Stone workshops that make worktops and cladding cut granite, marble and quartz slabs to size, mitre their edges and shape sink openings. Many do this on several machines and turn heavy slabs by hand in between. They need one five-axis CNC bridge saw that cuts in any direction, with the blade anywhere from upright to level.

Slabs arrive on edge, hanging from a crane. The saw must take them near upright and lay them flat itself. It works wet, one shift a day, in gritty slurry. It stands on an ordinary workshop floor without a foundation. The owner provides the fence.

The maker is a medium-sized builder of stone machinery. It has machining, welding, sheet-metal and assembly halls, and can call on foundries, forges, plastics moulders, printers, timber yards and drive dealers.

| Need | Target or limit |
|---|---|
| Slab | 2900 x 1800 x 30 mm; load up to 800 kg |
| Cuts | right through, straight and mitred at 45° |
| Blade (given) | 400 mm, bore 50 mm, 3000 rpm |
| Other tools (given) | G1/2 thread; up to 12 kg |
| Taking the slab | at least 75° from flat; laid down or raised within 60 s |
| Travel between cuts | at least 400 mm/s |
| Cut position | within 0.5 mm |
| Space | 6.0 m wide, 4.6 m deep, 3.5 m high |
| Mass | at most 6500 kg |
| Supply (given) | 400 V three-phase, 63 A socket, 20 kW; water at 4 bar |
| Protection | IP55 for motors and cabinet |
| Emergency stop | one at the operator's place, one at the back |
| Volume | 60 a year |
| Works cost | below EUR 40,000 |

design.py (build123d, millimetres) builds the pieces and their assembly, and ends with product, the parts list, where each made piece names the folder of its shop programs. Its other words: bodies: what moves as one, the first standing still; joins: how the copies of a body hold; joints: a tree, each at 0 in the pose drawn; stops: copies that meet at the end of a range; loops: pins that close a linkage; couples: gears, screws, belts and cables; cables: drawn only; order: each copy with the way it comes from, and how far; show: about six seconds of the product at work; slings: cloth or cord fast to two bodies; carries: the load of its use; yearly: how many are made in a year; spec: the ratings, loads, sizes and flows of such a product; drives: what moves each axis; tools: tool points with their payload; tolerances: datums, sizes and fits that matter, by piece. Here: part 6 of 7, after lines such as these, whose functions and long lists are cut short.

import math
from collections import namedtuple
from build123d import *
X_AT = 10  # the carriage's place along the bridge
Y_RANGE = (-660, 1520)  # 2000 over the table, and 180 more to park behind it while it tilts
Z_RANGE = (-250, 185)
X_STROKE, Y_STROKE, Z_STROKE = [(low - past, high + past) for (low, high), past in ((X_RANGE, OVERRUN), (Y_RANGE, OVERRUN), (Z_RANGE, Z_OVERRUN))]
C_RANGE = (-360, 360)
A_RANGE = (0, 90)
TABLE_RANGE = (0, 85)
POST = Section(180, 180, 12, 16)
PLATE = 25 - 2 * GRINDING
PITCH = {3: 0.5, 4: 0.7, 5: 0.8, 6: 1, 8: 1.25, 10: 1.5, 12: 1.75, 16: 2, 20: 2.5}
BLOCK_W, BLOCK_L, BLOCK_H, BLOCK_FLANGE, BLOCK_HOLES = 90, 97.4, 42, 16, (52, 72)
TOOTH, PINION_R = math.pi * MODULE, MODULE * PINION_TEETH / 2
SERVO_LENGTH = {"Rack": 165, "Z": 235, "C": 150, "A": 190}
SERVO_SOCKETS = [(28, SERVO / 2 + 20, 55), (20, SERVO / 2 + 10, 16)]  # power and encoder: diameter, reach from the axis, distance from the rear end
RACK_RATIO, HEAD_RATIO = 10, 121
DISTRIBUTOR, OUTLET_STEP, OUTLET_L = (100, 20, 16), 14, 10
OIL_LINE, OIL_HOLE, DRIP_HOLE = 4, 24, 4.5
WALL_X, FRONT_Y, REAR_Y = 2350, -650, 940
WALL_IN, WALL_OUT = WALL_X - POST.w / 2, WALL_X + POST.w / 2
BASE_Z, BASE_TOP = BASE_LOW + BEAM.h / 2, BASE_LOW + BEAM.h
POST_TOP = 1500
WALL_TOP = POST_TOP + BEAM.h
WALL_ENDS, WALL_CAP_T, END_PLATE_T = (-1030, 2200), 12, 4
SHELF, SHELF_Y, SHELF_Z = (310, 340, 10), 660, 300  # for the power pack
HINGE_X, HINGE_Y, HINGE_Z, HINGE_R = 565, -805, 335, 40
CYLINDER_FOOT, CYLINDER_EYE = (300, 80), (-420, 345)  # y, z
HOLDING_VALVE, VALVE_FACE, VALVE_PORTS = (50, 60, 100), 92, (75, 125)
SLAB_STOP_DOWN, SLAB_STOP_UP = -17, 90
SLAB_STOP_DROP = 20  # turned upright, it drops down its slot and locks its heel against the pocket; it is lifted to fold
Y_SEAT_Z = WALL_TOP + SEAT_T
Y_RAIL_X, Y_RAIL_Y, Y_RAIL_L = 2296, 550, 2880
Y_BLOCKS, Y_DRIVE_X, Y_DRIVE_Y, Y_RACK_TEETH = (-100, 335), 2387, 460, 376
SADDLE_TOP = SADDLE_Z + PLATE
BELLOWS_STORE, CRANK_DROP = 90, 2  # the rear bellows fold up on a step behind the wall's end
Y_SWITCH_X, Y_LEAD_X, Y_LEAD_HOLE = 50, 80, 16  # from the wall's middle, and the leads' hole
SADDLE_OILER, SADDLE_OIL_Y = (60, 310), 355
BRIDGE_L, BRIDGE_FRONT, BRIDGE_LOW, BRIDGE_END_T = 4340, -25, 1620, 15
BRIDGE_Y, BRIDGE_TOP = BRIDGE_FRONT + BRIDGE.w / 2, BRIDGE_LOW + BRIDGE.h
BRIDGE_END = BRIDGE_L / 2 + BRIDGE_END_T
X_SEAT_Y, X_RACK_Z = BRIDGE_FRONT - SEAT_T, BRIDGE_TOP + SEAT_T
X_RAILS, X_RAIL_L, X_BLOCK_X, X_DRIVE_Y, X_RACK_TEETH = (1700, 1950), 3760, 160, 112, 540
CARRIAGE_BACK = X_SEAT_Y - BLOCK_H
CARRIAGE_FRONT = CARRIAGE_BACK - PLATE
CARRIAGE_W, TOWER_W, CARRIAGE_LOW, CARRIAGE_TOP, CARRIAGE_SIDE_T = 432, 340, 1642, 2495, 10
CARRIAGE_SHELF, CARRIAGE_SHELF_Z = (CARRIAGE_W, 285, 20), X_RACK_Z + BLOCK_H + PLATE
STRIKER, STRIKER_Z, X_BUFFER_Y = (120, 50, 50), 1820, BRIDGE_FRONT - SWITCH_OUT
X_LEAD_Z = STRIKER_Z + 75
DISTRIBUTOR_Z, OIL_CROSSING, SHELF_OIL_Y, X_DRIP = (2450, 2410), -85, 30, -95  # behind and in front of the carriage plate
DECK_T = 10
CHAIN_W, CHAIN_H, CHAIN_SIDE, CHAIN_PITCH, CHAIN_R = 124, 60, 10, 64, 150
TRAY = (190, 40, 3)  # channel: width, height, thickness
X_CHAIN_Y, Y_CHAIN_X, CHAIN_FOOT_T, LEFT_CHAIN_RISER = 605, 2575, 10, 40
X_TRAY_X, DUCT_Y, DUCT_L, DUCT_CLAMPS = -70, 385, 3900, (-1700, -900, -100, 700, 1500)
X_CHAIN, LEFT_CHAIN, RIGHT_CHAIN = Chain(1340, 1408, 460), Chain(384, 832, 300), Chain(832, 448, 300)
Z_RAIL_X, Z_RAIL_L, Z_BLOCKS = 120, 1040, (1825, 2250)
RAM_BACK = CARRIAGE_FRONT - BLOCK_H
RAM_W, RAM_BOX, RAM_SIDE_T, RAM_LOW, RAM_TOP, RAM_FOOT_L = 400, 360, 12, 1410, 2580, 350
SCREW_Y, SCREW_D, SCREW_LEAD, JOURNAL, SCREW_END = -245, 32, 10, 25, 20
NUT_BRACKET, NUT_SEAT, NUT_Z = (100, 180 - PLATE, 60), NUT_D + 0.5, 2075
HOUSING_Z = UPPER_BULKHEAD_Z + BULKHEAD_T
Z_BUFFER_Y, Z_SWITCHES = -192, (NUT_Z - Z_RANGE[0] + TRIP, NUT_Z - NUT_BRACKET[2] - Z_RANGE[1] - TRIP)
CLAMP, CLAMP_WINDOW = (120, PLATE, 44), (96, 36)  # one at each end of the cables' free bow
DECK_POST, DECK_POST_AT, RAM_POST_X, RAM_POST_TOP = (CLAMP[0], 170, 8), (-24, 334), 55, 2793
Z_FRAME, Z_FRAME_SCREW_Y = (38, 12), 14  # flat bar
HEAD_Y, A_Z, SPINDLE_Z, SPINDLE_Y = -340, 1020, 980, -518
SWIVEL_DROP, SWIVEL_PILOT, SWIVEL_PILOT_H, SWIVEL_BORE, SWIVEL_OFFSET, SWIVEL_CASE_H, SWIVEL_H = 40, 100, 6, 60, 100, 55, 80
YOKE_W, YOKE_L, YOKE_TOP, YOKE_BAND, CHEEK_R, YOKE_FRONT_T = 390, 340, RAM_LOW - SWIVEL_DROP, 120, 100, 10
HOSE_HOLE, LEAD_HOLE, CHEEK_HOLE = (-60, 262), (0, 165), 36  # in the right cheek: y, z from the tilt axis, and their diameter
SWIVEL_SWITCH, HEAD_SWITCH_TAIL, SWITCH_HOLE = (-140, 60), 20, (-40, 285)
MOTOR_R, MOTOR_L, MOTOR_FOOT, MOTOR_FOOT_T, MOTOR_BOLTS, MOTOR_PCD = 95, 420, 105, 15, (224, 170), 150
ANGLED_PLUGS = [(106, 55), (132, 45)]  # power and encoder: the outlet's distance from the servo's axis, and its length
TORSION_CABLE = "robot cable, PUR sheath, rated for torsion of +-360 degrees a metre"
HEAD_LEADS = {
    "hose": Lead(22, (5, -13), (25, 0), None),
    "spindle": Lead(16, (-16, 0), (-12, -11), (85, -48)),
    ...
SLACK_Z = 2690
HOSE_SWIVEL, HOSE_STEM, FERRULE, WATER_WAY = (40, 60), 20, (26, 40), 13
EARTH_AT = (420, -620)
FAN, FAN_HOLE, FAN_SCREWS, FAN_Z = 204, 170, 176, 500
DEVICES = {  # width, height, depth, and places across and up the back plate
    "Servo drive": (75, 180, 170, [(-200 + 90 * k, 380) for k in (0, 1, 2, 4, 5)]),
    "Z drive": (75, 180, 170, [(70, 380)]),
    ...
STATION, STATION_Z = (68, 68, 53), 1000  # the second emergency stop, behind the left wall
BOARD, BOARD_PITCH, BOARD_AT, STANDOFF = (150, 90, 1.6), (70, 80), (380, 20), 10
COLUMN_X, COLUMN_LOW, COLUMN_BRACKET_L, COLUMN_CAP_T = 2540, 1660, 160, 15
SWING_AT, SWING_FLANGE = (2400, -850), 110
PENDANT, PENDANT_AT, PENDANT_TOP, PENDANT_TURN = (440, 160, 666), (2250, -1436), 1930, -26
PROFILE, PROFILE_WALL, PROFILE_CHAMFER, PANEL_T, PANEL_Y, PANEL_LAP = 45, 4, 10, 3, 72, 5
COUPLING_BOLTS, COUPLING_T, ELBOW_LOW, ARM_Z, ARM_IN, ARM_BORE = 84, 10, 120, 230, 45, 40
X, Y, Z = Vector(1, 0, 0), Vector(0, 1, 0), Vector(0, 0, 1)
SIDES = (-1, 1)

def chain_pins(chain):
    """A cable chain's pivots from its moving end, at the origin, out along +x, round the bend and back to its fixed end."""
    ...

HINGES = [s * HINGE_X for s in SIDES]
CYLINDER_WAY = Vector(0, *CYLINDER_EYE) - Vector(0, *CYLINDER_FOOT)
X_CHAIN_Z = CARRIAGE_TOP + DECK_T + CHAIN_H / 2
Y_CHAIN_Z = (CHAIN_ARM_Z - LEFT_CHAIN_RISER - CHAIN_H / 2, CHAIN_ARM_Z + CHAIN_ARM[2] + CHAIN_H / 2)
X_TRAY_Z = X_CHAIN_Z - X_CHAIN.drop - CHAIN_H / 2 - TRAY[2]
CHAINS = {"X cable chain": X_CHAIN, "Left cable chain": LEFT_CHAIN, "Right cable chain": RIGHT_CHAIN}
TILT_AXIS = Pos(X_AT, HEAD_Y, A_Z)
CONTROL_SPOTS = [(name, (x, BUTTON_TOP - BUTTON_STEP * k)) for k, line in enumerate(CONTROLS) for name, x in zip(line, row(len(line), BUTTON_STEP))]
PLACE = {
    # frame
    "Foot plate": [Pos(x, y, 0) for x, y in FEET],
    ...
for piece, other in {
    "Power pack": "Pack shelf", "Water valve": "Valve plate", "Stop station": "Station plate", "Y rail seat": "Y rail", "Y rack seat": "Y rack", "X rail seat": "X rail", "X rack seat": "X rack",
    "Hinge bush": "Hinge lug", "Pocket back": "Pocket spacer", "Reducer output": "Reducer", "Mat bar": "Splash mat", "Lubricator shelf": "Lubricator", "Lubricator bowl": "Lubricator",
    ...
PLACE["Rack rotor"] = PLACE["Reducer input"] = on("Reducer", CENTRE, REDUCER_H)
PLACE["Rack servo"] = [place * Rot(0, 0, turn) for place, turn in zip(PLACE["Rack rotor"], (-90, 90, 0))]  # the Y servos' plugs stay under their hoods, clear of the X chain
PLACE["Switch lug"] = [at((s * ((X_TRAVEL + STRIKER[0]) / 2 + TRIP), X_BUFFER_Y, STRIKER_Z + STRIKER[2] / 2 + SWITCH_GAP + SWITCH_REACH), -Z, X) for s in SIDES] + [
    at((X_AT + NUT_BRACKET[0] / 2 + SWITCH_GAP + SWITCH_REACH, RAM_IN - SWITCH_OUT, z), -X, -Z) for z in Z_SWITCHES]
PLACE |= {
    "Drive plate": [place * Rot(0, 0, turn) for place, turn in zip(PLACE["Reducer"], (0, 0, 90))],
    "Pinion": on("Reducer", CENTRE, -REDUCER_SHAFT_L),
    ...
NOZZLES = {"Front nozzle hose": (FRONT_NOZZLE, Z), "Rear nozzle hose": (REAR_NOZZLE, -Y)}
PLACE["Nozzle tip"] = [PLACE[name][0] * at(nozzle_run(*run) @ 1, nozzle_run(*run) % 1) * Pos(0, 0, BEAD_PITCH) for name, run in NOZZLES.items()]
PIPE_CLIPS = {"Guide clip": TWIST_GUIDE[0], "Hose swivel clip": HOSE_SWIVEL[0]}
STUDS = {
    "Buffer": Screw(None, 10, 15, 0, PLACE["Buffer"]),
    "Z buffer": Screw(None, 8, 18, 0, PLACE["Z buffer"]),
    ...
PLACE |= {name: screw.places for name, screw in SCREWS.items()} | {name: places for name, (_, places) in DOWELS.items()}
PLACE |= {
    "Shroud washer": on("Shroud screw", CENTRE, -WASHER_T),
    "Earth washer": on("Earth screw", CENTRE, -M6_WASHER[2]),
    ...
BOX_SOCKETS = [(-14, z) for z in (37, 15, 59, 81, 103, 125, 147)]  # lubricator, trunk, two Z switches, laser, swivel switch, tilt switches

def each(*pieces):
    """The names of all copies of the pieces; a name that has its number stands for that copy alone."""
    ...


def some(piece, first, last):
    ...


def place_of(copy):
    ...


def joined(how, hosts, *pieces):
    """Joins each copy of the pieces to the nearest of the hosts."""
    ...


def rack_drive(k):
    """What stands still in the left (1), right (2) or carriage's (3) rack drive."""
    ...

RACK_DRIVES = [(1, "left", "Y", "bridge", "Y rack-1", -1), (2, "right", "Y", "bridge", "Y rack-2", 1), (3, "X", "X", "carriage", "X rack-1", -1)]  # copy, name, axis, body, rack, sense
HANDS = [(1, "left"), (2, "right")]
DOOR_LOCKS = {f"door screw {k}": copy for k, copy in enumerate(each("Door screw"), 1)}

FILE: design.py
CONTROL_KINDS = list(dict(CONTROL_SPOTS))
BODIES = {
    "frame": each("Foot plate"),
    "table": each("Table front rail", "Table rear rail", "Table spar", "Table side rung", "Table middle rung", "Hinge lug", "Hinge bush", "Rod lug", "Wide slat", "Narrow slat", "Slat screw",
                  "Pocket back", "Pocket spacer", "Pocket plate", "Slab stop pivot", *some("Pin", 5, 6), *some("Pin circlip", 5, 6), *some("Grease nipple", 5, 6)),
    **{f"{hand} {body}": [f"{piece}-{k}"] for k, hand in HANDS for body, piece in (("barrel", "Cylinder barrel"), ("rod", "Cylinder rod"), ("slab stop", "Slab stop"))},
    "bridge": each("Y block", "Y block screw", "Left saddle", "Right saddle", "Saddle end plate", "Saddle end screw", "Saddle bellows frame", "Saddle bellows screw", *rack_drive(1), *rack_drive(2), "Drive hood", "Hood screw",
                   "Bridge beam", "Left bridge end", "Right bridge end", "Bridge foot", "Bridge foot cap", "Bridge sole", "Sole screw", "Chain arm", "Drip tray", "Bellows guide", "X stop",
                   "X rail seat", "X rail", "X rail screw", "X rack seat", "X rack", "X rack screw", "X rack dowel", "X tray", "X tray arm", "Splash mat", "Mat bar", "Mat strip", "Mat screw", "Mat bar screw",
                   "Folding bellows X left", "Folding bellows X right", "Bridge bellows frame", "Bridge bellows screw", "Left cable chain", "Right cable chain", "Y chain screw",
                   *some("Chain anchor", 1, 2), *some("Anchor screw", 1, 2), *some("Anchor nut", 1, 2), "Earth screw-3", "Earth washer-3", *some("Buffer", 5, 6), *some("Limit switch", 5, 6),
                   *some("Switch lug", 1, 2), "X rail pin", "Sole dowel", "Cable duct", *each("Cable clamp")[2:], *each("Clamp screw")[4:], *some("Oil distributor", 1, 2), *some("Distributor screw", 1, 4)),
    "carriage": each("X block", "X block screw", "Z block", "Z block screw", "Carriage plate", "Carriage shelf", "Carriage rib", "Carriage side", "Carriage bellows frame", "Carriage bellows screw", "Striker", *rack_drive(3),
                     "Deck", "Deck screw", "Lubricator shelf", "Lubricator", "Lubricator bowl", "Lubricator screw", "Junction box", "Junction box screw",
                     "Deck post", "Cable clamp-1", *some("Clamp screw", 1, 2), "Earth screw-4", "Earth washer-4",
                     "Nut bracket", "Nut bracket foot", "Nut bracket screw", "Ball nut", "Ball nut screw", "X cable chain", "Chain pin", "X chain screw", "Z block pin",
                     "Folding bellows Z side", "Slide bellows frame", "Curtain foot", "Slide bellows screw", *some("Oil distributor", 3, 4), *some("Distributor screw", 5, 8)),
    "ram": each("Ram plate", "Ram foot", "Ram side", "Ram tie", "Lower bulkhead", "Upper bulkhead", "Ram top", "Z rail", "Z rail screw", "Bearing housing", "Bearing cap", "Housing screw",
                "Thrust bearing outer", "Foot bearing outer", "Z servo", "Z servo screw", "Shroud gasket", "Shroud", "Shroud washer", "Shroud screw", "Swivel reducer", "Swivel screw", "C servo", "C servo screw",
                "Cable clamp-2", *some("Clamp screw", 3, 4), "Earth screw-5", "Earth washer-5", "Z buffer", *some("Limit switch", 7, 8), *some("Switch lug", 3, 4),
                "Z rail pin", "Swivel dowel", "Head switch-1", "Folding bellows Z", "Ram bellows frame", "Curtain head", "Ram bellows screw", "Twist guide", "Hose swivel", *PIPE_CLIPS, "Clip screw"),
    "yoke": each("Swivel output", "Yoke top", "Yoke front", "Yoke screw", "Left cheek", "Right cheek", "Tilt reducer", "Tilt reducer screw", "A servo", "A servo screw",
                 "Tilt pivot", "Tilt pivot screw", "Front tilt cover", "Rear tilt cover", "Tilt cover screw", "Cheek grommet", "Earth screw-6", "Earth washer-6",
                 "Yoke dowel", "Tilt dowel", "Swivel dog", *some("Head switch", 2, 3), "Grease nipple-7", "Yoke gland", "Gland plate", "Gland screw"),
    "cradle": each("Tilt output", "Cradle plate", "Left upright", "Right upright", "Cradle screw", "Tilt bush", "Tilt stop", "Spindle motor", "Motor screw", "Cradle dowel", "Motor dowel",
                   "Guard back", "Guard rim", "Guard post", "Guard screw", "Guard cover", "Hub band", "Hub cap", "Guard knob", "Guard handle", "Guard handle screw", "Splash flap", "Flap strip", "Flap screw", "Flap nut",
                   "Manifold", "Manifold screw", "Hose tail", *NOZZLES, "Nozzle tip", "Laser clamp", "Laser clamp screw", "Laser set screw", "Line laser"),
    "blade": each("Spindle shaft", "Inner flange", "Blade", "Outer flange", "Arbor nut"),
    **{f"{name} pinion": [f"{piece}-{k}" for piece in ("Reducer output", "Pinion", "Pinion screw")] for k, name, *_ in RACK_DRIVES},
    **{f"{name} rotor": [f"{piece}-{k}" for piece in ("Rack rotor", "Reducer input")] for k, name, *_ in RACK_DRIVES},
    "Z rotor": each("Z rotor", "Coupling", "Ball screw", "Thrust bearing inner", "Foot bearing inner", "Screw lock nut", "Screw circlip"),
    "C rotor": each("C rotor", "Swivel input"),
    "A rotor": each("A rotor", "Tilt input"),
    "hose stem": each("Hose swivel stem"),
    "door": each("Door-1", *some("Door hinge socket", 1, 3), *some("Door boss", 1, 5), *some("Door washer", 1, 5), "Earth stud-2"),
    "front door": each("Door-2", *some("Door hinge socket", 4, 6), *some("Door boss", 6, 10), *some("Door washer", 6, 10), "Earth stud-4"),
    **{name: [copy] for name, copy in DOOR_LOCKS.items()},
    "pendant arm": each("Arm elbow", "Pendant arm", "Arm screw"),
    "pendant": each("Arm swivel-2", "Pendant screw", "Swivel nut plate", "Side profile", "Top profile", "Bottom profile", "Pendant corner", "Corner insert", "Corner screw", "Pendant grommet", "Pendant handle", "Pendant handle screw",
                    "Front panel", "Rear panel", "Hatch", "Hatch screw", "Screen", "Screen glass", "Readout", "Readout window", "Instrument screw", "Contact block", *CONTROL_KINDS,
                    "Keyboard tray", "Left tray end", "Right tray end", "Tray washer", "Tray screw", "Keyboard", "Mouse"),
}

X_CLOTHS, Y_CLOTHS = each("Folding bellows X left", "Folding bellows X right"), [f"Folding bellows Y {end}-{k}" for k, _ in HANDS for end in ("front", "rear")]
Z_CLOTHS = each("Folding bellows Z", "Folding bellows Z side")
BELLOWS = [*zip(X_CLOTHS, each("Bridge bellows frame"), each("Carriage bellows frame")), *zip(Y_CLOTHS, each("Wall bellows frame"), each("Saddle bellows frame")),
           *zip(Z_CLOTHS, each("Slide bellows frame", "Curtain foot"), each("Ram bellows frame", "Curtain head"))]
CROSS_BEAMS, INNER_TIES, TABLE_RAILS = ("Front beam", "Rear beam"), some("Tie beam", 3, 4), ("Table front rail", "Table rear rail")
JOINS = [
    # MAG fillet welds; the nut plates are plug welded, the studs stud welded, and the guard and the cabinet TIG welded
    *joined("weld", "Foot plate", "Post", "Middle leg"),
    *joined("weld", CROSS_BEAMS, "Post", "Middle leg", "Gusset", "Ledge"),
    *[join for beam in (*CROSS_BEAMS, "Cylinder beam") for join in joined("weld", beam, *INNER_TIES)],
    *joined("weld", "Tie beam", "Post", "Wall panel", "Pack shelf", "Cabinet bar-1"),
    *joined("weld", "Post", "Gusset", "Knee plate", "Valve plate", "Station plate"),
    *joined("weld", "Top beam", "Post", "Top beam cap", "Wall panel", "Knee plate", "Cabinet bar-2", "Column bracket", "Bellows ledge", "Y rail seat", "Y rack seat", "Y tray arm"),
    *joined("weld", "Knee strap", "Knee plate"),
    *joined("weld", "Cylinder beam", "Base lug"),
    *joined("weld", "Column", "Column bracket", "Column cap"),
    *joined("weld", "Y tray", "Y tray arm"),
    *joined("weld", "Front beam", "Hinge nut plate"),
    *joined("weld", "Hinge plate", "Hinge cheek"),
    *[join for rail in TABLE_RAILS for join in joined("weld", rail, "Table spar")],
    *joined("weld", ("Table spar-1", "Table spar-4"), "Table side rung"),
    *joined("weld", some("Table spar", 2, 3), "Table side rung", "Hinge lug", "Rod lug"),
    *[join for spar in some("Table spar", 2, 3) for join in joined("weld", spar, "Table middle rung")],
    *joined("weld", "Table front rail", "Pocket back"),
    *joined("weld", "Pocket spacer", "Pocket back", "Pocket plate"),
    *joined("weld", "Bridge beam", "Left bridge end", "Right bridge end", "Drip tray", "Bellows guide", "X stop", "X rail seat", "X rack seat", "X tray arm", *some("Switch lug", 1, 2)),
    *joined("weld", "Bridge foot", "Left bridge end", "Right bridge end", "Bridge foot cap", "Bridge sole", "Chain arm"),
    *joined("weld", "X tray", "X tray arm"),
    *joined("weld", "Cable duct", "X tray arm"),
    *joined("weld", "Nut bracket", "Nut bracket foot"),
    *joined("weld", "Carriage plate", "Carriage shelf", "Carriage rib", "Carriage side", "Striker", "Lubricator shelf"),
    *joined("weld", "Carriage shelf", "Carriage rib", "Carriage side"),
    *joined("weld", "Carriage rib", "Lubricator shelf"),
    *joined("weld", "Ram plate", "Ram foot", "Ram side", "Lower bulkhead", "Upper bulkhead", "Ram top", *some("Switch lug", 3, 4)),
    *[join for side in each("Ram side") for join in joined("weld", side, "Ram foot", "Ram tie", "Lower bulkhead", "Upper bulkhead", "Ram top")],
    *joined("weld", "Yoke top", "Yoke front", "Left cheek", "Right cheek"),
    *joined("weld", "Yoke front", "Left cheek", "Right cheek"),
    *joined("weld", "Rear tilt cover", "Front tilt cover"),
    *joined("weld", "Cradle plate", "Left upright", "Right upright"),
    *joined("weld", "Guard back", "Guard rim", "Guard post"),
    *joined("weld", "Hub band", "Guard cover", "Hub cap"),
    *joined("weld", "Cabinet body", "Cabinet lid", "Cabinet front", "Earth stud-1", "Earth stud-3", "Back plate stud"),
    *joined("weld", "Cabinet front", "Cabinet lid", "Door hinge pin", "Post lug", *some("Door nut", 4, 5), *some("Door nut", 9, 10)),
    *joined("weld", "Cabinet post", *some("Door nut", 1, 3), *some("Door nut", 6, 8)),
    *joined("weld", "Door", "Door hinge socket", "Door boss", "Earth stud-2", "Earth stud-4"),
    *joined("weld", "Deck", "Deck post"),
    *joined("press", "Hinge lug", "Hinge bush"),
    *joined("press", "Left upright", "Tilt bush", "Tilt stop"),
    *joined("press", "Yoke top", "Yoke gland"),
    *[join for pins, hosts in {
        "X rail pin": "X rail seat", "Y rail pin": "Y rail seat", "Z rail pin": "Ram plate", "Z block pin": "Carriage plate", "Sole dowel": ("Left saddle", "Right saddle"),
        "X rack dowel": "X rack seat", "Y rack dowel": "Y rack seat",
        "Swivel dowel": "Ram foot", "Yoke dowel": "Yoke top", "Tilt dowel": "Right cheek", "Cradle dowel": "Right upright", "Motor dowel": "Cradle plate",
    }.items() for join in joined("press", hosts, pins)],
    *joined("press", "Ball screw", "Thrust bearing inner", "Foot bearing inner"),
    *joined("press", "Pendant corner", "Corner insert"),  # knurled, and melted in with a hot tip
    *joined("press", "X cable chain", "Chain pin"),  # they come snapped into the bought chain
    *joined("glue", "Cabinet front", "Door seal"),
    *joined("glue", "Keyboard tray", "Left tray end", "Right tray end"),
    *joined("clamp", "Coupling", "Z rotor", "Ball screw"),  # the hubs' slits and screws are left out
    *joined("clamp", "Twist guide", "Guide clip"),
    *joined("clamp", "Hose swivel", "Hose swivel clip"),
    *joined("glue", ("Screen", "Readout"), "Screen glass", "Readout window"),
    *[[cloth, frame, "glue"] for cloth, *frames in BELLOWS for frame in frames],
    *[["Grating-1", ledge, "rests"] for ledge in each("Ledge")],
    *joined("rests", "Keyboard tray", "Keyboard", "Mouse"),
]


# ================================================================ motion
def joint(name, kind, on, moves, spot, axis, span=None, **more):
    return {"name": name, "type": kind, "on": on, "moves": moves, "at": list(spot), "axis": list(axis)} | ({"range": list(span)} if span else {}) | more


def turns(name, on, copy, span=None, **more):
    """A hinge that turns the body of the same name about a copy's own axis."""
    return joint(name, "hinge", on, name, place_of(copy).position, place_of(copy).z_axis.direction, span, **more)


def unit(follows, drive, ratio, *between):
    return {"follows": follows, "drive": drive, "ratio": ratio, "between": list(between), "unit": True}


DOOR_SCREW_OUT = 13 * 360
PARKED = {"Y": Y_RANGE[1], "Z": Z_RANGE[1]}
STOP_SWING = SLAB_STOP_UP - SLAB_STOP_DOWN
JOINTS = [
    joint("Y", "slide", "frame", "bridge", (0, BRIDGE_Y, Y_SEAT_Z), Y, Y_STROKE),
    joint("X", "slide", "bridge", "carriage", (X_AT, X_SEAT_Y, sum(X_RAILS) / 2), X, X_STROKE),
    joint("Z", "slide", "carriage", "ram", (X_AT, RAM_BACK, sum(Z_BLOCKS) / 2), Z, Z_STROKE),
    joint("C", "hinge", "ram", "yoke", (X_AT, HEAD_Y, YOKE_TOP), Z, C_RANGE),
    joint("A", "hinge", "yoke", "cradle", TILT_AXIS.position, X, A_RANGE),
    turns("blade", "cradle", "Blade-1"),
    joint("table", "hinge", "frame", "table", (0, HINGE_Y, HINGE_Z), X, TABLE_RANGE, after=PARKED),
    *[turns(f"{hand} barrel", "frame", f"Pin-{k + 2}") for k, hand in HANDS],
    *[joint(f"{hand} rod", "slide", f"{hand} barrel", f"{hand} rod", (x, *CYLINDER_EYE), CYLINDER_WAY.normalized()) for x, (_, hand) in zip(HINGES, HANDS)],
    *[joint(f"{hand} slab stop", "turn-slide", "table", f"{hand} slab stop", place_of(f"Slab stop-{k}").position, -Z, about=list(-Y),
            range={"turn": [0, STOP_SWING], "slide": [0, SLAB_STOP_DROP]}, after={f"{hand} slab stop.turn": STOP_SWING}, holds_by="hand") for k, hand in HANDS],
    *[turns(f"{name} {what}", body, f"{piece}-{k}") for k, name, _, body, *_ in RACK_DRIVES for what, piece in (("pinion", "Pinion"), ("rotor", "Rack rotor"))],
    turns("Z rotor", "ram", "Z rotor-1"),
    turns("C rotor", "ram", "C rotor-1"),
    turns("A rotor", "yoke", "A rotor-1"),
    turns("hose stem", "ram", "Hose swivel stem-1"),  # it runs free, and the hose takes it round
    turns("door", "frame", "Door hinge pin-2", (0, 129), after=dict.fromkeys(list(DOOR_LOCKS)[:5], DOOR_SCREW_OUT), holds_by="hand"),
    turns("front door", "frame", "Door hinge pin-5", (-129, 0), after=dict.fromkeys(list(DOOR_LOCKS)[5:], DOOR_SCREW_OUT), holds_by="hand"),
    *[turns(name, "frame", copy, (0, DOOR_SCREW_OUT), type="screw", pitch=PITCH[6], comes_out=True) for name, copy in DOOR_LOCKS.items()],
    # The friction brakes and end stops lie inside the bought swivels; the stops keep the pendant and its tray out of the head's sweep and the width within 6 m
    turns("pendant arm", "frame", "Arm swivel-1", (0, 84), holds_by=["Arm swivel-1", "Arm elbow-1"]),
    turns("pendant", "pendant arm", "Arm swivel-2", (-20, 160), holds_by=["Arm swivel-2", "Arm elbow-2"]),
]
STOPS = [
    *[{"joint": "Y", "at": Y_STROKE[k % 2], "between": [f"Saddle end plate-{k + 1}", f"Buffer-{k + 1}"]} for k in range(4)],
    *[{"joint": "X", "at": end, "between": ["Striker-1", buffer]} for end, buffer in zip(X_STROKE, some("Buffer", 5, 6))],
    *[{"joint": "Z", "at": end, "between": ["Nut bracket-1", buffer]} for end, buffer in zip(Z_STROKE, each("Z buffer"))],
    {"joint": "table", "at": 0, "between": ["Table rear rail-1", "Rest bolt-2"]},
    *[{"joint": f"{hand} slab stop.{move}", "at": end, "between": [f"Slab stop-{k}", f"Pocket spacer-{k}"]}
      for k, hand in HANDS for move, end in (("turn", 0), ("turn", STOP_SWING), ("slide", SLAB_STOP_DROP))],
]
COUPLES = [
    *[unit(f"{name} pinion", axis, sense * math.degrees(1 / PINION_R), f"Pinion-{k}", rack) for k, name, axis, _, rack, sense in RACK_DRIVES],
    *[unit(f"{name} rotor", f"{name} pinion", RACK_RATIO, f"Reducer input-{k}", f"Reducer output-{k}") for k, name, *_ in RACK_DRIVES],
    unit("Z rotor", "Z", 360 / SCREW_LEAD, "Ball screw-1", "Ball nut-1"),
    unit("C rotor", "C", HEAD_RATIO, "Swivel input-1", "Swivel output-1"),
    unit("A rotor", "A", HEAD_RATIO, "Tilt input-1", "Tilt output-1"),
]
DRIVES = [
    *[{"joint": axis, "by": [f"Rack servo-{k}", f"Rack rotor-{k}"], "rated": 2500, "peak": 6500, "speed": 500} for k, _, axis, *_ in RACK_DRIVES],  # the two of Y are coupled electronically
    {"joint": "Z", "by": ["Z servo-1", "Z rotor-1"], "rated": 6500, "peak": 15400, "speed": 250, "brake": True},
    {"joint": "C", "by": ["C servo-1", "C rotor-1"], "rated": 350, "peak": 900, "speed": 99},
    {"joint": "A", "by": ["A servo-1", "A rotor-1"], "rated": 350, "peak": 900, "speed": 90, "brake": True},
    {"joint": "blade", "by": ["Spindle motor-1", "Spindle shaft-1"], "rated": 35, "peak": 52, "speed": 18000},
    *[{"joint": "table", "by": [f"Cylinder barrel-{k}", f"Cylinder rod-{k}"], "rated": 7800, "peak": 7800, "speed": 1.7, "brake": True} for k, _ in HANDS],  # at 110 bar, with the table flat
]


# ================================================================ cables and hoses
def cable(d, finish, *legs):
    """A cable along straight runs with rounded corners. Each leg is a body, followed by the corners that go with it."""
    spots = [(body, Vector(p)) for body, *points in legs for p in points]
    through, bend = [], 3.5 * d
    for (body, a), (next_body, b) in zip(spots, spots[1:]):
        way, first, last = (b - a).normalized(), a == spots[0][1], b == spots[-1][1]
        ends = [(body, a + way * bend * (not first)), (next_body, b - way * bend * (not last))]
        if (ends[1][1] - ends[0][1]).dot(way) < 2:
            ends = ends[:1] if first else ends[1:] if last else [(body, (a + b) / 2)]
        through += [[owner, [round(v, 1) for v in p], [round(v, 3) for v in way]] for owner, p in ends]
    return {"d": d, "finish": finish, "through": through}


def spots(copy, *points):
    """Points given in a copy's own coordinates."""
    return [(place_of(copy) * Pos(p)).position for p in points]


def in_chain(name, u, v):
    """Through a chain to its moving end, u aside of its middle and v outside it."""
    pins = [Vector(p) for p in chain_pins(CHAINS[name])]
    links = [((a + b) / 2, Z.cross(b - a).normalized()) for a, b in zip(pins, pins[1:])]
    return spots(f"{name}-1", *[middle + out * v + Z * u for middle, out in links if middle.X > CHAINS[name].upper - CHAIN_PITCH or middle.Y > 1 - CHAINS[name].drop] + [pins[-1] - Y * v + Z * u])[::-1]


def terminal(copy, k, end, reach=45):
    """Out of the top (1) or bottom (-1) of a unit of the switchgear, at its terminal k from the middle."""
    h, depth = DEVICES[copy.rsplit("-", 1)[0]][1:3]
    return spots(copy, *[(14 * k, end * (h / 2 + out), min(40, depth / 2)) for out in (0, reach)])


def to_roof(copy, k, u, v):
    """From a terminal up through the cable entry."""
    start = terminal(copy, k, 1)
    x, y, z = PLACE["Cable entry"][1].position + Vector(v, 1.8 * u)
    level = start[1].Z + 90 - u
    return [*start, (x, start[1].Y, level), (x, y, level), (x, y, z + 25)]


def socket(copy, encoder, reach=50):
    """Into a servo's power or encoder socket."""
    _, out, back = SERVO_SOCKETS[encoder]
    z = SERVO_LENGTH[copy.split()[0]] - back
    return spots(copy, (0, out + reach, z), (0, out, z))

LANE_Y, LANE_Z = 335, X_TRAY_Z + TRAY[2] + CLAMP_WINDOW[1] / 2  # between the bridge's foot and the hood, and in the duct
SERVO_DRIVES = [*some("Servo drive", 1, 3), "Z drive-1", *some("Servo drive", 4, 5)]
DECK_Z, SHAFT_Y = CARRIAGE_TOP + DECK_T + 24, -352


def to_bridge(start, u, v):
    """From the cabinet through the right chain to the back of the bridge."""
    chain = in_chain("Right cable chain", u, v)
    z = chain[-1].Z
    return [("frame", *start, (chain[0].X, start[-1][1] + 40, chain[0].Z)),
            ("bridge", *chain, (Y_CHAIN_X + u, 20 - u, z), (2450 - u, 20 - u, z + 55), (2450 - u, LANE_Y - u * 0.7, z + 30), (2330, LANE_Y - u * 0.7, z - 70), (2120, LANE_Y - u * 0.7, z - 70))]


def lane(u, v, x=DUCT_L / 2 + 40):
    """A place in the bridge's duct, or at its right mouth."""
    return x, DUCT_Y - u * 0.7, LANE_Z + v


def to_carriage(u, v):
    """Over the tray's edge and through the X chain to the deck."""
    chain = in_chain("X cable chain", -u, v)
    return [("bridge", (700, X_CHAIN_Y - u, LANE_Z + 55 + v), (400, X_CHAIN_Y - u, chain[0].Z)), ("carriage", *chain, (X_AT + 80 - u, X_CHAIN_Y - u, chain[-1].Z))]


def up_to_deck(start, u, v):
    return [*to_bridge(start, u, v), ("bridge", lane(u, v), lane(u, v, 1250), lane(u, v + 55, 1050)), *to_carriage(u, v)]


def z_bow(u, v):
    """Up through the deck's clamp, in a free bow that is long enough for the whole stroke, through the ram's clamp and over the Z motor."""
    low, high = X_AT + DECK_POST_AT[0] - u * 0.8, X_AT + RAM_POST_X - u * 0.8
    y, z = DECK_POST_AT[1] + CLAMP_WINDOW[1] / 2 + v, RAM_POST_TOP + CLAMP_WINDOW[1] / 2 + v
    return [("carriage", (low, y, X_CHAIN_Z + v), (low, y, z + 90)), ("ram", (low + 30, 100, z + 125), (high, -50, z), (high, SHAFT_Y + 16 - v, z))]


def z_loop(u, v):
    """And on, down in front of the screw."""
    return [*z_bow(u, v), ("ram", (X_AT + 125 - u * 0.8, SHAFT_Y - v, 2500))]


def by_c_axis(spot, *heights):
    return [(X_AT + spot[0], HEAD_Y + spot[1], z) for z in heights]


def head_cable(name, finish, start, u, v, low, *legs):
    """From the ram's clamp in a slack bend past the hose swivel, down the twist guide and through the yoke's gland to the height low.
    It is laid untwisted at the swivel's zero, and nothing holds it between clamp and gland."""
    (d, spot, above, slack), past = HEAD_LEADS[name], PLACE["Hose swivel"][0].position.Z
    down = ("ram", *by_c_axis(slack, SLACK_Z), *by_c_axis(above, past + 45, past - 45), *by_c_axis(spot, HOUSING_Z))
    return cable(d, finish, *start, *z_bow(u, v), down, ("yoke", *by_c_axis(spot, RAM_LOW + SWIVEL_CASE_H, low)), *legs) | {"name": f"{name}: {TORSION_CABLE}"}


def into_hood(k, encoder):
    """Under the X chain's tray, in at the back of a Y drive's hood and up to its servo."""
    plug, side, z = socket(f"Rack servo-{k}", encoder, 75 if encoder else 50), SIDES[k - 1], SADDLE_TOP + 150 - 15 * encoder
    return [(side * 2140, 470, z), (side * 2140, 580, z), (plug[0].X, 580, z), (plug[0].X, plug[0].Y, z), *plug]


def servo_cables(encoder):
    d, finish, k = (7, GREY, 1) if encoder else (10, "black rubber", -1)
    slots = [(u, v) for u in ((0, 9) if encoder else (-26, -14)) for v in (-12, 0, 12)]
    left, right, x, z, c, a = [(to_roof(drive, k, u, v), u, v) for drive, (u, v) in zip(SERVO_DRIVES, slots)]
    x_plug = socket("Rack servo-3", encoder, 60)
    hole = TILT_AXIS.position + Vector(0, LEAD_HOLE[0] + 7 * k, LEAD_HOLE[1])
    out, outlet = ANGLED_PLUGS[encoder]
    a_plug = spots("A servo-1", (0, out, -30), (0, out, SERVO_LENGTH["A"] - SERVO_SOCKETS[encoder][2] - outlet))
    return [cable(d, finish, *legs) for legs in (
        [*to_bridge(*left), ("bridge", lane(*left[1:]), lane(*left[1:], -DUCT_L / 2 - 40), *into_hood(1, encoder))],
        [*to_bridge(*right), ("bridge", *into_hood(2, encoder))],
        [*up_to_deck(*x), ("carriage", (X_AT + 90, 400, DECK_Z), (X_AT + 80, 330, x_plug[0].Z), *x_plug)],
        [*up_to_deck(*z), *z_bow(*z[1:]), ("ram", *socket("Z servo-1", encoder, 40))],
        [*up_to_deck(*c), *z_loop(*c[1:]), ("ram", (X_AT + 125 - c[1] * 0.8, SHAFT_Y, 1720), (X_AT + SWIVEL_OFFSET + 12 * k, -210, 1700), *socket("C servo-1", encoder, 45))],
    )] + [head_cable("A encoder" if encoder else "A power", finish, up_to_deck(*a), *a[1:], 1300,
                     ("yoke", (X_AT + 130, hole.Y + 20, 1300), hole + X * 130, (a_plug[0].X, hole.Y, hole.Z),
                      *[(a_plug[0].X, HEAD_Y + 87 + 6 * k, A_Z + up) for up in (110, -15)], *a_plug))]


def y_switch_lead(k):
    """Back along the wall's top, down through the rear end plate, forward along the wall and, from the left one, behind the rear beam."""
    tail = spots(f"Limit switch-{k}", (0, 0, -STUDS["Limit switch"].length), (0, 0, -30))
    s, out, z, low = math.copysign(1, tail[0].X), SIDES[k % 2], POST_TOP + 185 - 5 * k, POST_TOP + 115 - 5 * k
    side, x, hole = s * (WALL_OUT + 5), s * (WALL_X + out * Y_LEAD_X), WALL_ENDS[1] + BELLOWS_STORE / 2
    start = to_roof("Terminal strip-1", -9 - k, -50, 5 * k - 12)
    run = [tail[1] + Vector(s * out * 10, 18), tail[1] + Vector(s * out * 10, 50), (x, tail[1].Y + 90, WALL_TOP + 20), (x, hole, WALL_TOP + 16), (x, hole, low), (side, WALL_ENDS[1] + 16, low)]
    if s < 0:
        back, base = REAR_Y + POST.h / 2 + 4, BASE_Z + 5 * k
        run += [(side, back, low), (side, back, base), (-side, back, base), (-side, back, low)]
    return cable(4, GREY, ("frame", *tail, *run, (WALL_OUT + 5, 590, low), (WALL_OUT + 5, 500, z), (WALL_OUT + 5, start[-1][1], z), (start[-1][0], start[-1][1], z), *start[::-1]))


def x_switch_lead(k):
    tail, hole = spots(f"Limit switch-{k}", (0, 0, -STUDS["Limit switch"].length), (0, 0, -32)), Vector(BRIDGE_END, X_BUFFER_Y + 5 * (k - 5.5), X_LEAD_Z)
    along = [(x + 50, BRIDGE_FRONT - 3, X_LEAD_Z) for x in (tail[1].X, -tail[1].X)] if tail[0].X < 0 else []
    u, v = 30, 10 * (k - 5.5)
    fixed, (_, *moving) = to_bridge(to_roof("Terminal strip-1", -k - 2, u, v), u, v)
    return cable(4, GREY, fixed, ("bridge", *moving[:-3], (2380, hole.Y, 1940), (hole.X + 30, hole.Y, 1940), hole + X * 30, hole - X * 60, *along[::-1], *tail[::-1]))


def box_lead(d, n, *legs):
    """From socket n of the junction box."""
    return cable(d, GREY, ("carriage", *box_socket(n)), *legs)


def box_socket(n, reach=20):
    x, z = BOX_SOCKETS[n]
    return spots("Junction box-1", (x, 27, z), (x, 27 + reach, z))


def round_the_post(n):
    """From socket n of the junction box round the deck's post, and the lead's place in the clamps."""
    v = 6 * (n - 4)
    return [("carriage", *box_socket(n), (X_AT + 100, 120, DECK_Z + v), (X_AT + 55, 420, DECK_Z + v))], 19, v


def ram_lead(n, *legs):
    """And with the other cables into the ram."""
    start, u, v = round_the_post(n)
    return cable(4, GREY, *start, *z_loop(u, v), *legs)


def lug(copy, reach=40):
    return spots(copy, (0, 0, reach), (0, 0, 16 if "stud" in copy else 3.3))


def wire(d, start, *points, end):
    """In the cabinet, over corners on the back plate."""
    return cable(d, GREY, ("frame", *start, *spots("Back plate-1", *[(*p, 40) for p in points]), *end[::-1]))


def oil_hose(k, rear):
    n = 2 * k + rear - 2
    x, z = WALL_OUT + 48 + 18 * (n % 2), 580 + 25 * (n // 2)
    port = spots(f"Cylinder barrel-{k}", *[(VALVE_FACE + out, 0, VALVE_PORTS[rear]) for out in (90, 0)])
    y, low = 120 - 18 * n, 9 + 16 * (n // 2)
    return cable(14, "black rubber", ("frame", (x, SHELF_Y - 60, z), (x, z + 280, z), (x, z + 280, 110 - z + 580), (x, 700, low), (x, y, low), (port[0].X + 120, y, low)), (f"{HANDS[k - 1][1]} barrel", *port))


def oil_line(*legs):
    return cable(OIL_LINE, "#d6a040 plastic", *legs)


def outlet(k, n, reach=25):
    """Out of a distributor's metering valve n from the middle."""
    return spots(f"Oil distributor-{k}", *[(n * OUTLET_STEP, DISTRIBUTOR[1] / 2 + OUTLET_L + out, DISTRIBUTOR[2] / 2) for out in (0, reach)])


def union(k, end, reach=15):
    """Out of a distributor's main line, at one end (-1, 1) or on top (0)."""
    spot, way = Vector(end * DISTRIBUTOR[0] / 2, 0, DISTRIBUTOR[2] / (1 + abs(end))), X * end if end else Z
    return spots(f"Oil distributor-{k}", *[spot + way * (OUTLET_L / 2 + out) for out in (0, reach)])


def into_block(copy, end):
    return spots(copy, *[(end * (BLOCK_L / 2 + out), 0, BLOCK_H - DISTRIBUTOR[2] / 2) for out in (25, 0)])


def saddle_oil(k):
    """To a saddle's two blocks, and to the hole that drips on its rack."""
    s, lines = SIDES[k - 1], []
    for n, block, end in ((s, f"Y block-{2 * k - 1}", 1), (0, f"Y block-{2 * k}", -1)):
        start, inlet = outlet(k, n), into_block(block, end)
        lines.append([*start, (start[1].X, SADDLE_OIL_Y, inlet[0].Z), (start[1].X, inlet[0].Y, inlet[0].Z), *inlet])
    lines.append([*outlet(k, -2 * s, 15), *[(s * (Y_DRIVE_X - PINION_R), SADDLE_OIL_Y, SADDLE_TOP + up) for up in (35, 0)]])
    return [oil_line(("bridge", *line)) for line in lines]


def carriage_oil():
    """From the pump to the carriage's two distributors, and from them to the eight blocks, the X rack and the ball nut."""
    back, front = CARRIAGE_BACK + DISTRIBUTOR[2] / 2, CARRIAGE_FRONT - DISTRIBUTOR[2] / 2
    crossing, shelf = sum(DISTRIBUTOR_Z) / 2, CARRIAGE_BACK + SHELF_OIL_Y
    lines = [
        [*spots("Lubricator-1", (-52, 30, 22), (-100, 30, 22)), *[(X_AT + x, 95, DISTRIBUTOR_Z[0]) for x in (160, 85)], *union(3, 1, 30)[::-1]],
        [*union(3, -1), (X_AT + OIL_CROSSING, back + 10, crossing), (X_AT + OIL_CROSSING, front - 10, crossing), *union(4, 1)[::-1]],
        [*outlet(3, 0), *[(X_AT + X_DRIP, y, CARRIAGE_SHELF_Z + up) for y, up in ((-20, 120), (X_DRIVE_Y - PINION_R, 50), (X_DRIVE_Y - PINION_R, 0))]],
        [*outlet(4, 0, 150), *[(X_AT + 30, CARRIAGE_FRONT - PLATE - 6, z) for z in (NUT_Z + 110, NUT_Z + 6)], (X_AT + 30, SCREW_Y + 26.5, NUT_Z + 6)],
    ]
    for k, s in enumerate(SIDES):
        down = lambda dy: [(X_AT + 4 * s, shelf + dy, CARRIAGE_SHELF_Z + up) for up in (80, -40)]
        lines += [
            [*outlet(3, 2 * s), *down(-4), (X_AT + 50 * s, back, BRIDGE_TOP), (X_AT + 50 * s, back, X_RAILS[1]), *into_block(f"X block-{k + 3}", -s)[1:]],
            [*outlet(3, s), *down(4), *[(X_AT + x * s, back, z) for x, z in ((20, X_RAILS[1] + 50), (68, X_LEAD_Z), (68, X_RAILS[0]))], *into_block(f"X block-{k + 1}", -s)[1:]],
            [*outlet(4, -2 * s, 40), *into_block(f"Z block-{2 * k + 2}", 1)],
            [*outlet(4, -s, 150), *[(X_AT + 60 * s, front, z) for z in (NUT_Z + 110, X_RAILS[1])], *into_block(f"Z block-{2 * k + 1}", 1)],
        ]
    return [oil_line(("carriage", *line)) for line in lines]


def bridge_oil():
    """The main line from the carriage through the X chain to the right saddle, and along the duct to the left one."""
    to_saddle = lambda s, v, port: [lane(-55, v, s * (DUCT_L / 2 + 20)), (s * 2100, SADDLE_OILER[1], SADDLE_TOP + 70 + v), (port[1].X, SADDLE_OILER[1], SADDLE_TOP + 70 + v), *port[::-1]]
    return [
        oil_line(("bridge", *to_saddle(1, 0, union(2, 0))[::-1], lane(-55, 0, 1250), lane(-55, 55, 1050)), *to_carriage(-26, 0),
                 ("carriage", (X_AT + 106, 420, DISTRIBUTOR_Z[0]), *union(3, 0, 350)[::-1])),
        oil_line(("bridge", *to_saddle(1, -10, union(2, -1, 12))[::-1], *to_saddle(-1, -10, union(1, 0)))),
    ]


GREY, HOSE, EARTH = "dark grey rubber", "#d8dad2 rubber", "green-yellow plastic"
PAIR = [(-8, "red plastic"), (8, "black plastic")]
MAIN_WIRE, INVERTER_WIRE, SERVO_WIRE = 18, 15, 11  # bundles of single cores: 16 mm2 for 63 A, 10 mm2 for 40 A, 4 mm2 for 25 A
HOSE_AT, FLOOR_ENTRY, SWING = TILT_AXIS.position + Vector(0, *HOSE_HOLE), PLACE["Cable entry"][0].position, Vector(*SWING_AT, PENDANT_TOP)
from_floor = lambda k, y: [*terminal("Terminal strip-1", k, -1, 80), FLOOR_ENTRY + Vector(0, y, 70), FLOOR_ENTRY + Vector(0, y, -70)]
board_plug = lambda x, end: spots("Relay board-1", (x, end * (BOARD[1] / 2 - 6), BOARD[2] + 4), (x, end * (BOARD[1] / 2 + 30), BOARD[2] + 4))
head_switch = lambda k, reach: spots(f"Head switch-{k}", (0, 0, HEAD_SWITCH_TAIL + reach), (0, 0, HEAD_SWITCH_TAIL))
hose_swivel = lambda end: spots("Hose swivel-1", *[(0, 0, end * (HOSE_SWIVEL[1] / 2 + FERRULE[1] + out)) for out in (0, 15)])
CABLES = [
    *servo_cables(encoder=False),
    *servo_cables(encoder=True),
    head_cable("spindle", "black rubber", up_to_deck(to_roof("Inverter-1", 0, -41, 0), -41, 0), -41, 0, 1295,
               ("yoke", (X_AT - 120, HEAD_Y + 70, 1295)), ("cradle", *spots("Spindle motor-1", *[(0, MOTOR_FOOT + up, 80 - MOTOR_L) for up in (150, 35)]))),
    cable(9, GREY, *up_to_deck(to_roof("Terminal strip-1", -5, 19, 0), 19, 0), ("carriage", (X_AT + 205, 110, DECK_Z), *box_socket(1, 50)[::-1])),
    *[ram_lead(n, ("ram", (X_AT + 115, SHAFT_Y - 5 * n, z), *spots(f"Limit switch-{n + 5}", (0, 0, -47), (0, 0, -STUDS["Limit switch"].length)))) for n, z in enumerate(Z_SWITCHES, 2)],
    ram_lead(5, ("ram", (X_AT + 110, SHAFT_Y - 32, 2000), (X_AT + SWIVEL_SWITCH[0], SHAFT_Y - 32, 1700), *head_switch(1, 60))),
    head_cable("tilt switches", GREY, *round_the_post(6), A_Z + SWITCH_HOLE[1],
               ("yoke", *spots("Left cheek-1", (*SWITCH_HOLE, 70), (*SWITCH_HOLE, -15), (SWITCH_HOLE[0], 120, -8)), *head_switch(2, 20))),
    cable(4, GREY, ("yoke", *head_switch(2, 15)[::-1], *head_switch(3, 15))),  # the two tilt switches share one lead
    head_cable("laser", GREY, *round_the_post(4), 1320, ("yoke", (X_AT - 140, HEAD_Y + 50, 1320)),  # crosses the tilt in a bow beside the spindle's cable
               ("cradle", (X_AT - 30, HEAD_Y + 100, 1200), (X_AT + 60, HEAD_Y, 1115), (X_AT + 140, SPINDLE_Y + 10, 1125), (X_AT + 225, SPINDLE_Y + 10, 1225), *spots("Line laser-1", (-95, 0, 0), (-60, 0, 0)))),
    box_lead(5, 0, ("carriage", *spots("Lubricator-1", (-75, 10, 110), (-52, 10, 110)))),
    *[y_switch_lead(k) for k in (1, 2, 3, 4)],
    *[x_switch_lead(k) for k in (5, 6)],
    cable(4, GREY, ("frame", *from_floor(12, 85), (FLOOR_ENTRY.X, 730, 80), (WALL_IN - 25, 730, 80), (WALL_IN - 25, REAR_Y, 80), (WALL_IN - 25, REAR_Y, BASE_Z),  # table down
                    *spots("Table switch-1", (0, 0, BASE_Z - BASE_TOP), (0, 0, -24)))),
    cable(6, GREY, ("frame", *from_floor(10, 65), (FLOOR_ENTRY.X - 30, 1045, 90), (WALL_OUT, 1045, 240), (-WALL_OUT - 84, 1045, 240), *spots("Water valve-1", (-105, -20, 74), (-20, -20, 74)))),
    cable(7, GREY, ("frame", *from_floor(4, 52), (FLOOR_ENTRY.X - 20, 1056, 80), (WALL_OUT, 1056, 225), (-WALL_X, 1056, 225), *spots("Stop station-1", (0, -STATION[1] / 2, 16)))),
    cable(12, "black rubber", ("frame", *from_floor(8, 40), *spots("Power pack-1", (30, 200, -220), (30, 200, 430), (30, 132.5, 430)))),  # pump motor
    cable(6, GREY, ("frame", *from_floor(6, 20), *spots("Power pack-1", (-50, -185, -220), (-50, -185, 373), (-50, -118, 373)))),  # table valve
    cable(28, "black rubber", ("frame", *spots("Mains plug-1", (0, 0, 0), (0, 0, -150)), (FLOOR_ENTRY.X + 40, 700, 15), (FLOOR_ENTRY.X, FLOOR_ENTRY.Y - 50, 15), FLOOR_ENTRY + Vector(0, -50, 120),
                               *spots("Isolator-1", (-60, -800, -100), (-60, -160, -100), (0, -110, -40), (0, -40, -40)))),
    cable(11, "black rubber", ("frame", *to_roof("Terminal strip-1", -3, -32, 12), (COLUMN_X, -400, POST_TOP + 135), (COLUMN_X, SWING.Y + 90, POST_TOP + 135),  # pendant
                               (COLUMN_X, SWING.Y + 90, SWING.Z - 60), SWING + Vector(0, 90, -60), SWING - Z * 60),
          ("pendant arm", SWING + Z * (ARM_Z - 4), (*PENDANT_AT, PENDANT_TOP + ARM_Z - 4)), ("pendant", *spots("Screen-1", (0, 220, -PANEL_Y), (0, 170, -40), (0, 126, -40)))),
    *[cable(2, lead, ("pendant", *spots("Screen-1", (30 * s + x, 126, -30), (30 * s + x, 145, -30)), *spots(readout, (x, 0, -65), (x, 0, -45))))
      for s, readout in zip(SIDES, each("Readout")) for x, lead in PAIR],
    *[cable(5, GREY, ("pendant", *spots("Front panel-1", (x * 0.9, -110 - y / 2, -55), (x * 0.9, -110 - y / 2, y / 8 - 60), (x, y, y / 8 - 60), (x, y, -47)))) for _, (x, y) in CONTROL_SPOTS],
    # the cabinet's wiring
    wire(MAIN_WIRE, spots("Isolator-1", (20, 0, -75), (20, 0, -140)), (480, 200), (480, -385), end=terminal("Breaker-1", 0, -1, 70)),
    wire(MAIN_WIRE, terminal("Breaker-1", 0, 1)[:1], end=terminal("Contactor-1", 0, -1)[:1]),
    wire(MAIN_WIRE, terminal("Contactor-1", -1, 1, 65), end=terminal("Contactor-2", 1, 1, 65)),
    wire(MAIN_WIRE, terminal("Contactor-2", 0, -1, 65), end=terminal("Inverter breaker-1", -1, 1, 65)),
    wire(MAIN_WIRE, terminal("Inverter breaker-1", 0, 1), end=terminal("Servo breaker-1", 1, 1)),
    wire(MAIN_WIRE, terminal("Servo breaker-1", -1, 1, 95), end=terminal("Pump starter-1", 0, 1, 55)),
    wire(INVERTER_WIRE, terminal("Inverter breaker-1", 1, -1, 55), (-229, -350), (-229, 110), end=terminal("Inverter-1", 0, -1, 60)),
    wire(SERVO_WIRE, terminal("Servo breaker-1", 0, -1, 70), (-310, -365), (-310, 60), (-214, 160), end=terminal("Servo drive-1", -1, -1)[:1]),
    *[wire(d, terminal(a, k, end, reach), end=terminal(b, -k, end, reach))  # power, bus, safe torque off
      for a, b in zip(SERVO_DRIVES, SERVO_DRIVES[1:]) for d, k, end, reach in ((SERVO_WIRE, 1, -1, 50), (5, 2, -1, 25), (5, 2, 1, 25))],
    wire(5, terminal("Safety relay-1", 1, 1, 60), (-256, 90), end=terminal("Inverter-1", 3, -1, 45)),  # quick stop and safe torque off
    wire(5, terminal("Inverter-1", 6, 1, 25), end=terminal("Servo drive-1", -2, 1)),
    wire(5, terminal("Safety relay-1", -1, -1, 30), (-284, -410), (-10, -410), end=terminal("Motion controller-1", -5, -1)),  # stop signal and feedback
    wire(SERVO_WIRE, terminal("Inverter-1", 4, 1)[:1], end=terminal("Braking resistor-1", -1, -1)[:1]),
    *[wire(4, terminal(drive, 0, -1, reach), (BOARD_AT[0] + x, 290 - reach), end=board_plug(x, 1)) for drive, x, reach in ((SERVO_DRIVES[3], 20, 90), (SERVO_DRIVES[5], 25, 80))],  # each drive calls its own brake
    *[wire(5, board_plug(x, -1), (x + 350, -80), (x + 350, 470 + reach), end=terminal(drive, 0, 1, reach)) for drive, x, reach in ((SERVO_DRIVES[3], -51, 85), (SERVO_DRIVES[5], -33, 70))],  # into the motor cables' brake pairs
    wire(5, terminal("Motion controller-1", -8, 1), end=terminal("Servo drive-1", 0, -1, 90)),
    wire(5, terminal("Servo drive-1", -2, -1, 30), (-285, 260), (-285, 140), end=terminal("Inverter-1", 5, -1, 30)),
    wire(6, terminal("Breaker-1", 2, 1, 35), end=terminal("Power supply-1", -1, -1, 108)),
    wire(5, terminal("Power supply-1", 1, 1), end=terminal("Motion controller-1", -9, 1, 32)),
    wire(5, terminal("Safety relay-1", 1, -1, 95), (250, -395), (250, 172), (320, 172), end=board_plug(-60, 1)),
    wire(4, terminal("Power supply-1", -1, 1, 105), (470, 187), end=spots("Filter fan-1", (0, FAN_HOLE / 2 - 0.5, -30), (0, FAN_HOLE / 2 + 30, -30))),
    wire(5, terminal("Power supply-1", 1, -1, 125), end=terminal("Safety relay-1", 1, 1, 32)),
    *[wire(4, terminal("Safety relay-1", k - 2, 1, 20 + 8 * k), end=terminal(f"Contactor-{k}", 3 - 2 * k, -1, 60)) for k in (1, 2)],
    wire(5, terminal("Safety relay-1", 0, -1), (-270, -520), end=terminal("Terminal strip-1", -12, -1)),
    wire(9, terminal("Motion controller-1", 6, -1), end=terminal("Terminal strip-1", 0, 1)),
    wire(7, terminal("Motion controller-1", 8, 1), (418, 140), end=board_plug(38, 1)),
    wire(8, board_plug(0, -1), (380, -300), end=terminal("Terminal strip-1", 10, 1)),
    wire(8, terminal("Pump starter-1", 0, -1, 30), end=terminal("Terminal strip-1", -9, 1, 30)),
    wire(4, terminal("Motion controller-1", -2, -1, 30), end=terminal("Pump starter-1", 1, 1, 30)),
    wire(6, spots("Isolator-1", (20, -40, -40), (20, -75, -40)), (515, 230), (515, -620), end=spots("Earth screw-1", (0, 0, 3.3), (0, 0, 40))) | {"finish": EARTH},
    wire(6, terminal("Terminal strip-1", 13, -1), end=spots("Earth screw-1", (-3, 0, 2), (-40, 0, 15))) | {"finish": EARTH},
    cable(6, EARTH, ("frame", *spots("Earth screw-1", (0, -3, 2), (0, -30, 30)), *from_floor(0, -5)[2:], *spots("Earth screw-2", (40, -150, -220), (40, 0, 40), (0, 0, 40), (0, 0, 3.3)))),
    cable(6, EARTH, ("frame", *spots("Earth screw-1", (3, 0, 2), (30, 0, 30)), *lug("Earth stud-1", 60))),
    cable(6, EARTH, ("frame", *lug("Earth stud-1", 50)[::-1], *spots("Cabinet body-1", (200, 520, EARTH_AT[1] + 150))), ("door", *lug("Earth stud-2", 60))),
    cable(6, EARTH, ("frame", *lug("Earth stud-3", 50)[::-1], *spots("Cabinet body-1", (200, -520, EARTH_AT[1] + 150))), ("front door", *lug("Earth stud-4", 60))),
    cable(6, EARTH, *to_bridge(to_roof("Terminal strip-1", -4, 41, 0), 41, 0), ("bridge", *lug("Earth screw-3"))),
    cable(6, EARTH, *up_to_deck(to_roof("Terminal strip-1", -6, 19, 11), 19, 11), ("carriage", (X_AT + 40, 490, X_CHAIN_Z + 11), *lug("Earth screw-4"))),
    cable(6, EARTH, ("carriage", *spots("Earth screw-4", (0, -3, 2), (10, -30, 30))), *z_loop(27, 13), ("ram", (X_AT + 103, SHAFT_Y - 13, 2000), (X_AT + 85, SHAFT_Y, 1730), *lug("Earth screw-5"))),
    head_cable("earth", EARTH, [("carriage", *spots("Earth screw-4", (-3, 0, 2), (-25, -20, 30)))], 56, 13, 1310, ("yoke", *lug("Earth screw-6"))),
    # water, oil
    cable(22, HOSE, ("frame", (-WALL_OUT - 36, 1600, 11), (-WALL_OUT - 36, 1200, 11), (-WALL_OUT - 36, REAR_Y, 200), *spots("Water valve-1", (0, -55, 26)))),
    cable(22, HOSE, ("frame", *spots("Water valve-1", (0, 55, 26), (0, 200, 26)), (-Y_CHAIN_X, 800, Y_CHAIN_Z[0] - LEFT_CHAIN.drop)),
          ("bridge", *in_chain("Left cable chain", 0, 0), (-Y_CHAIN_X, 305, Y_CHAIN_Z[0]), (-2300, 305, LANE_Z), lane(48, 0, -2080), lane(48, 0, 830), lane(48, 75, 1000), (1000, X_CHAIN_Y - 38, LANE_Z + 75)), *to_carriage(38, 0), *z_bow(38, 0),
          ("ram", *hose_swivel(1)[::-1])),
    cable(HEAD_LEADS["hose"].d, HOSE, ("hose stem", *hose_swivel(-1)),
          ("yoke", *by_c_axis(HEAD_LEADS["hose"].spot, HOUSING_Z, HOSE_AT.Z), HOSE_AT + X * 110, HOSE_AT + X * 480), ("cradle", (X_AT + 590, -510, 1190), (X_AT + 560, -575, 1010), *spots("Hose tail-1", (0, 0, 130), (0, 0, 34)))),
    *[oil_hose(k, rear) for k in (1, 2) for rear in (0, 1)],
    *carriage_oil(), *bridge_oil(), *saddle_oil(1), *saddle_oil(2),
]


# ================================================================ order of assembly
def put(way, *pieces, travel=200):
    """One step for each piece: all its copies come from the same side."""
    return [{"put": [piece] if piece[0] == "@" else each(piece), "from": list(way), "travel": travel} for piece in pieces]


def fit(*pieces, way=Z, travel=60):
    """The same, with the side given in each copy's own coordinates: screws come along their axes."""
    steps = {}
    for copy in each(*pieces):
        side = [round(v, 6) + 0 for v in (place_of(copy) * Pos(way)).position - place_of(copy).position]
        steps.setdefault((copy.rsplit("-", 1)[0], *side), {"put": [], "from": side, "travel": travel})["put"].append(copy)
    return list(steps.values())


def bring(pieces, *moves):
    """One step for the parts of a unit, or for a piece that comes round a corner; the moves lead from its place outward."""
    return [{"put": each(*pieces), "path": [list(move) for move in moves]}]


def group(name, first, *steps):
    return [{"group": name, "steps": [{"put": each(*first)}, *steps]}]


def fit_rack_drive(k, name):
    bolts = lambda piece: some(piece, 4 * k - 3, 4 * k)
    return [
        *group(name, [f"Reducer-{k}", f"Reducer input-{k}", f"Reducer output-{k}"], *put(-Z, f"Drive plate-{k}"), *fit(*bolts("Reducer screw")), *put(-Z, f"Pinion-{k}"), *fit(f"Pinion screw-{k}")),
        *put(Z, f"@{name}", travel=450),
        *[step for washer in bolts("Drive plate washer") for step in bring([washer], Z * 30, (place_of(washer).position - place_of(f"Reducer-{k}").position).normalized() * 5, Z * 420)],  # round the servo's pad
        *fit(*bolts("Drive plate screw"), travel=450), *bring([f"Rack servo-{k}", f"Rack rotor-{k}"], Z * 350), *fit(*bolts("Rack servo screw")),
    ]


def fit_swivel_screws(k, piece):
    middle = place_of(f"Arm swivel-{k}").position + Z * COUPLING_T
    return [step for screw in each(piece) for step in bring([screw], Z * 40, (place_of(screw).position - middle) * 1.2)]


def fit_corner(k):
    return put(place_of(f"Pendant corner-{k}").x_axis.direction, f"@pendant corner-{k}")


def fit_bellows(cloths, way, travel=450):
    outward = lambda cloth, frame: place_of(cloth).z_axis.direction * (1 if (place_of(cloth).inverse() * place_of(frame)).position.Z > Z_FRAME[1] else -1)
    return [step for cloth, a, b in BELLOWS if cloth in cloths
            for step in group(cloth.lower(), [cloth], *put(outward(cloth, a), a), *put(outward(cloth, b), b)) + put(way, f"@{cloth.lower()}", travel=travel)]


# Each weldment is machined and painted between its last weld and its first screw, and the cables go in before their clamps
ORDER = [
    # the welded frame
    {"put": ["Front beam-1"]}, *put(-X, "Hinge nut plate-1", travel=1900), *put(X, "Hinge nut plate-2", travel=1900),
    *put(Y, *INNER_TIES, "Cylinder beam", "Rear beam", travel=600), *put(-Z, "Middle leg"), *put(Z, "Post", *some("Tie beam", 1, 2), travel=1500), *put(-Z, "Foot plate"),
    *put(-Y, "Base lug", travel=300), *put(Z, "Top beam"), *fit("Wall panel", "Gusset", way=-X, travel=300), *fit("Top beam cap", way=-Z), *put(Y - Z, "Knee plate", "Knee strap"),
    *put(Z, "Ledge", "Y rail seat", "Y rack seat", "Bellows ledge"), *put(Y, "Station plate"), *put(X, "Pack shelf", "Cabinet bar", "Column bracket"), *put(-X, "Valve plate"),
    *put(-X, *some("Y tray arm", 1, 2)), *put(X, *some("Y tray arm", 3, 4)), *put(Z, "Column", "Column cap", "Y tray", travel=300),
    *[step for copy in each("Jack nut", "Jack bolt") for step in bring([copy], Z * 60, X * 250)], *fit("Rest bolt", "Table switch"), *bring(["Grating"], -X * 300, Z * 200),
    # Y guides
    *fit("Y rail pin", "Y rail", "Y rail screw", "Y rack", "Y rack screw", "Y rack dowel"),
    *[step for block in each("Y block")[::-1] for step in bring([block], Y * (Y_RAIL_Y - Y_RAIL_L / 2 - 60 - place_of(block).position.Y), Z * 150)],
    *put(Z, "Y stop", "Switch bracket", travel=100), *fit("Y stop screw", "Switch bracket screw", *some("Buffer", 1, 4), *some("Limit switch", 1, 4), "Wall end plate"), *put(Y, "Rear end plate"), *fit("Wall end screw", "Lead grommet"),
    # table and hydraulics
    *[step for k, hand in HANDS for step in group(f"{hand} bracket", [f"Hinge plate-{k}"], *put(-Y, *some("Hinge cheek", 2 * k - 1, 2 * k))) + put(-Y, f"@{hand} bracket")], *fit("Hinge screw"),
    *[step for k, _ in HANDS for step in bring([f"Cylinder barrel-{k}", f"Cylinder rod-{k}"], Z * 450)],
    *group("table", ["Table front rail"], *put(Y, "Table spar", "Table rear rail"), *put(Z, "Table side rung", "Table middle rung"), *put(-Z, "Hinge lug", "Rod lug"),
           *fit("Pocket back", "Pocket spacer", "Pocket plate", "Hinge bush"), *put(X + Z, "Slab stop"), *fit("Slab stop pivot")),
    *put(Z, "@table"), *fit("Pin", way=-Z, travel=120), *fit("Pin circlip", *some("Grease nipple", 1, 6)), *fit("Power pack", "Pack screw", "Water valve", "Valve screw"),
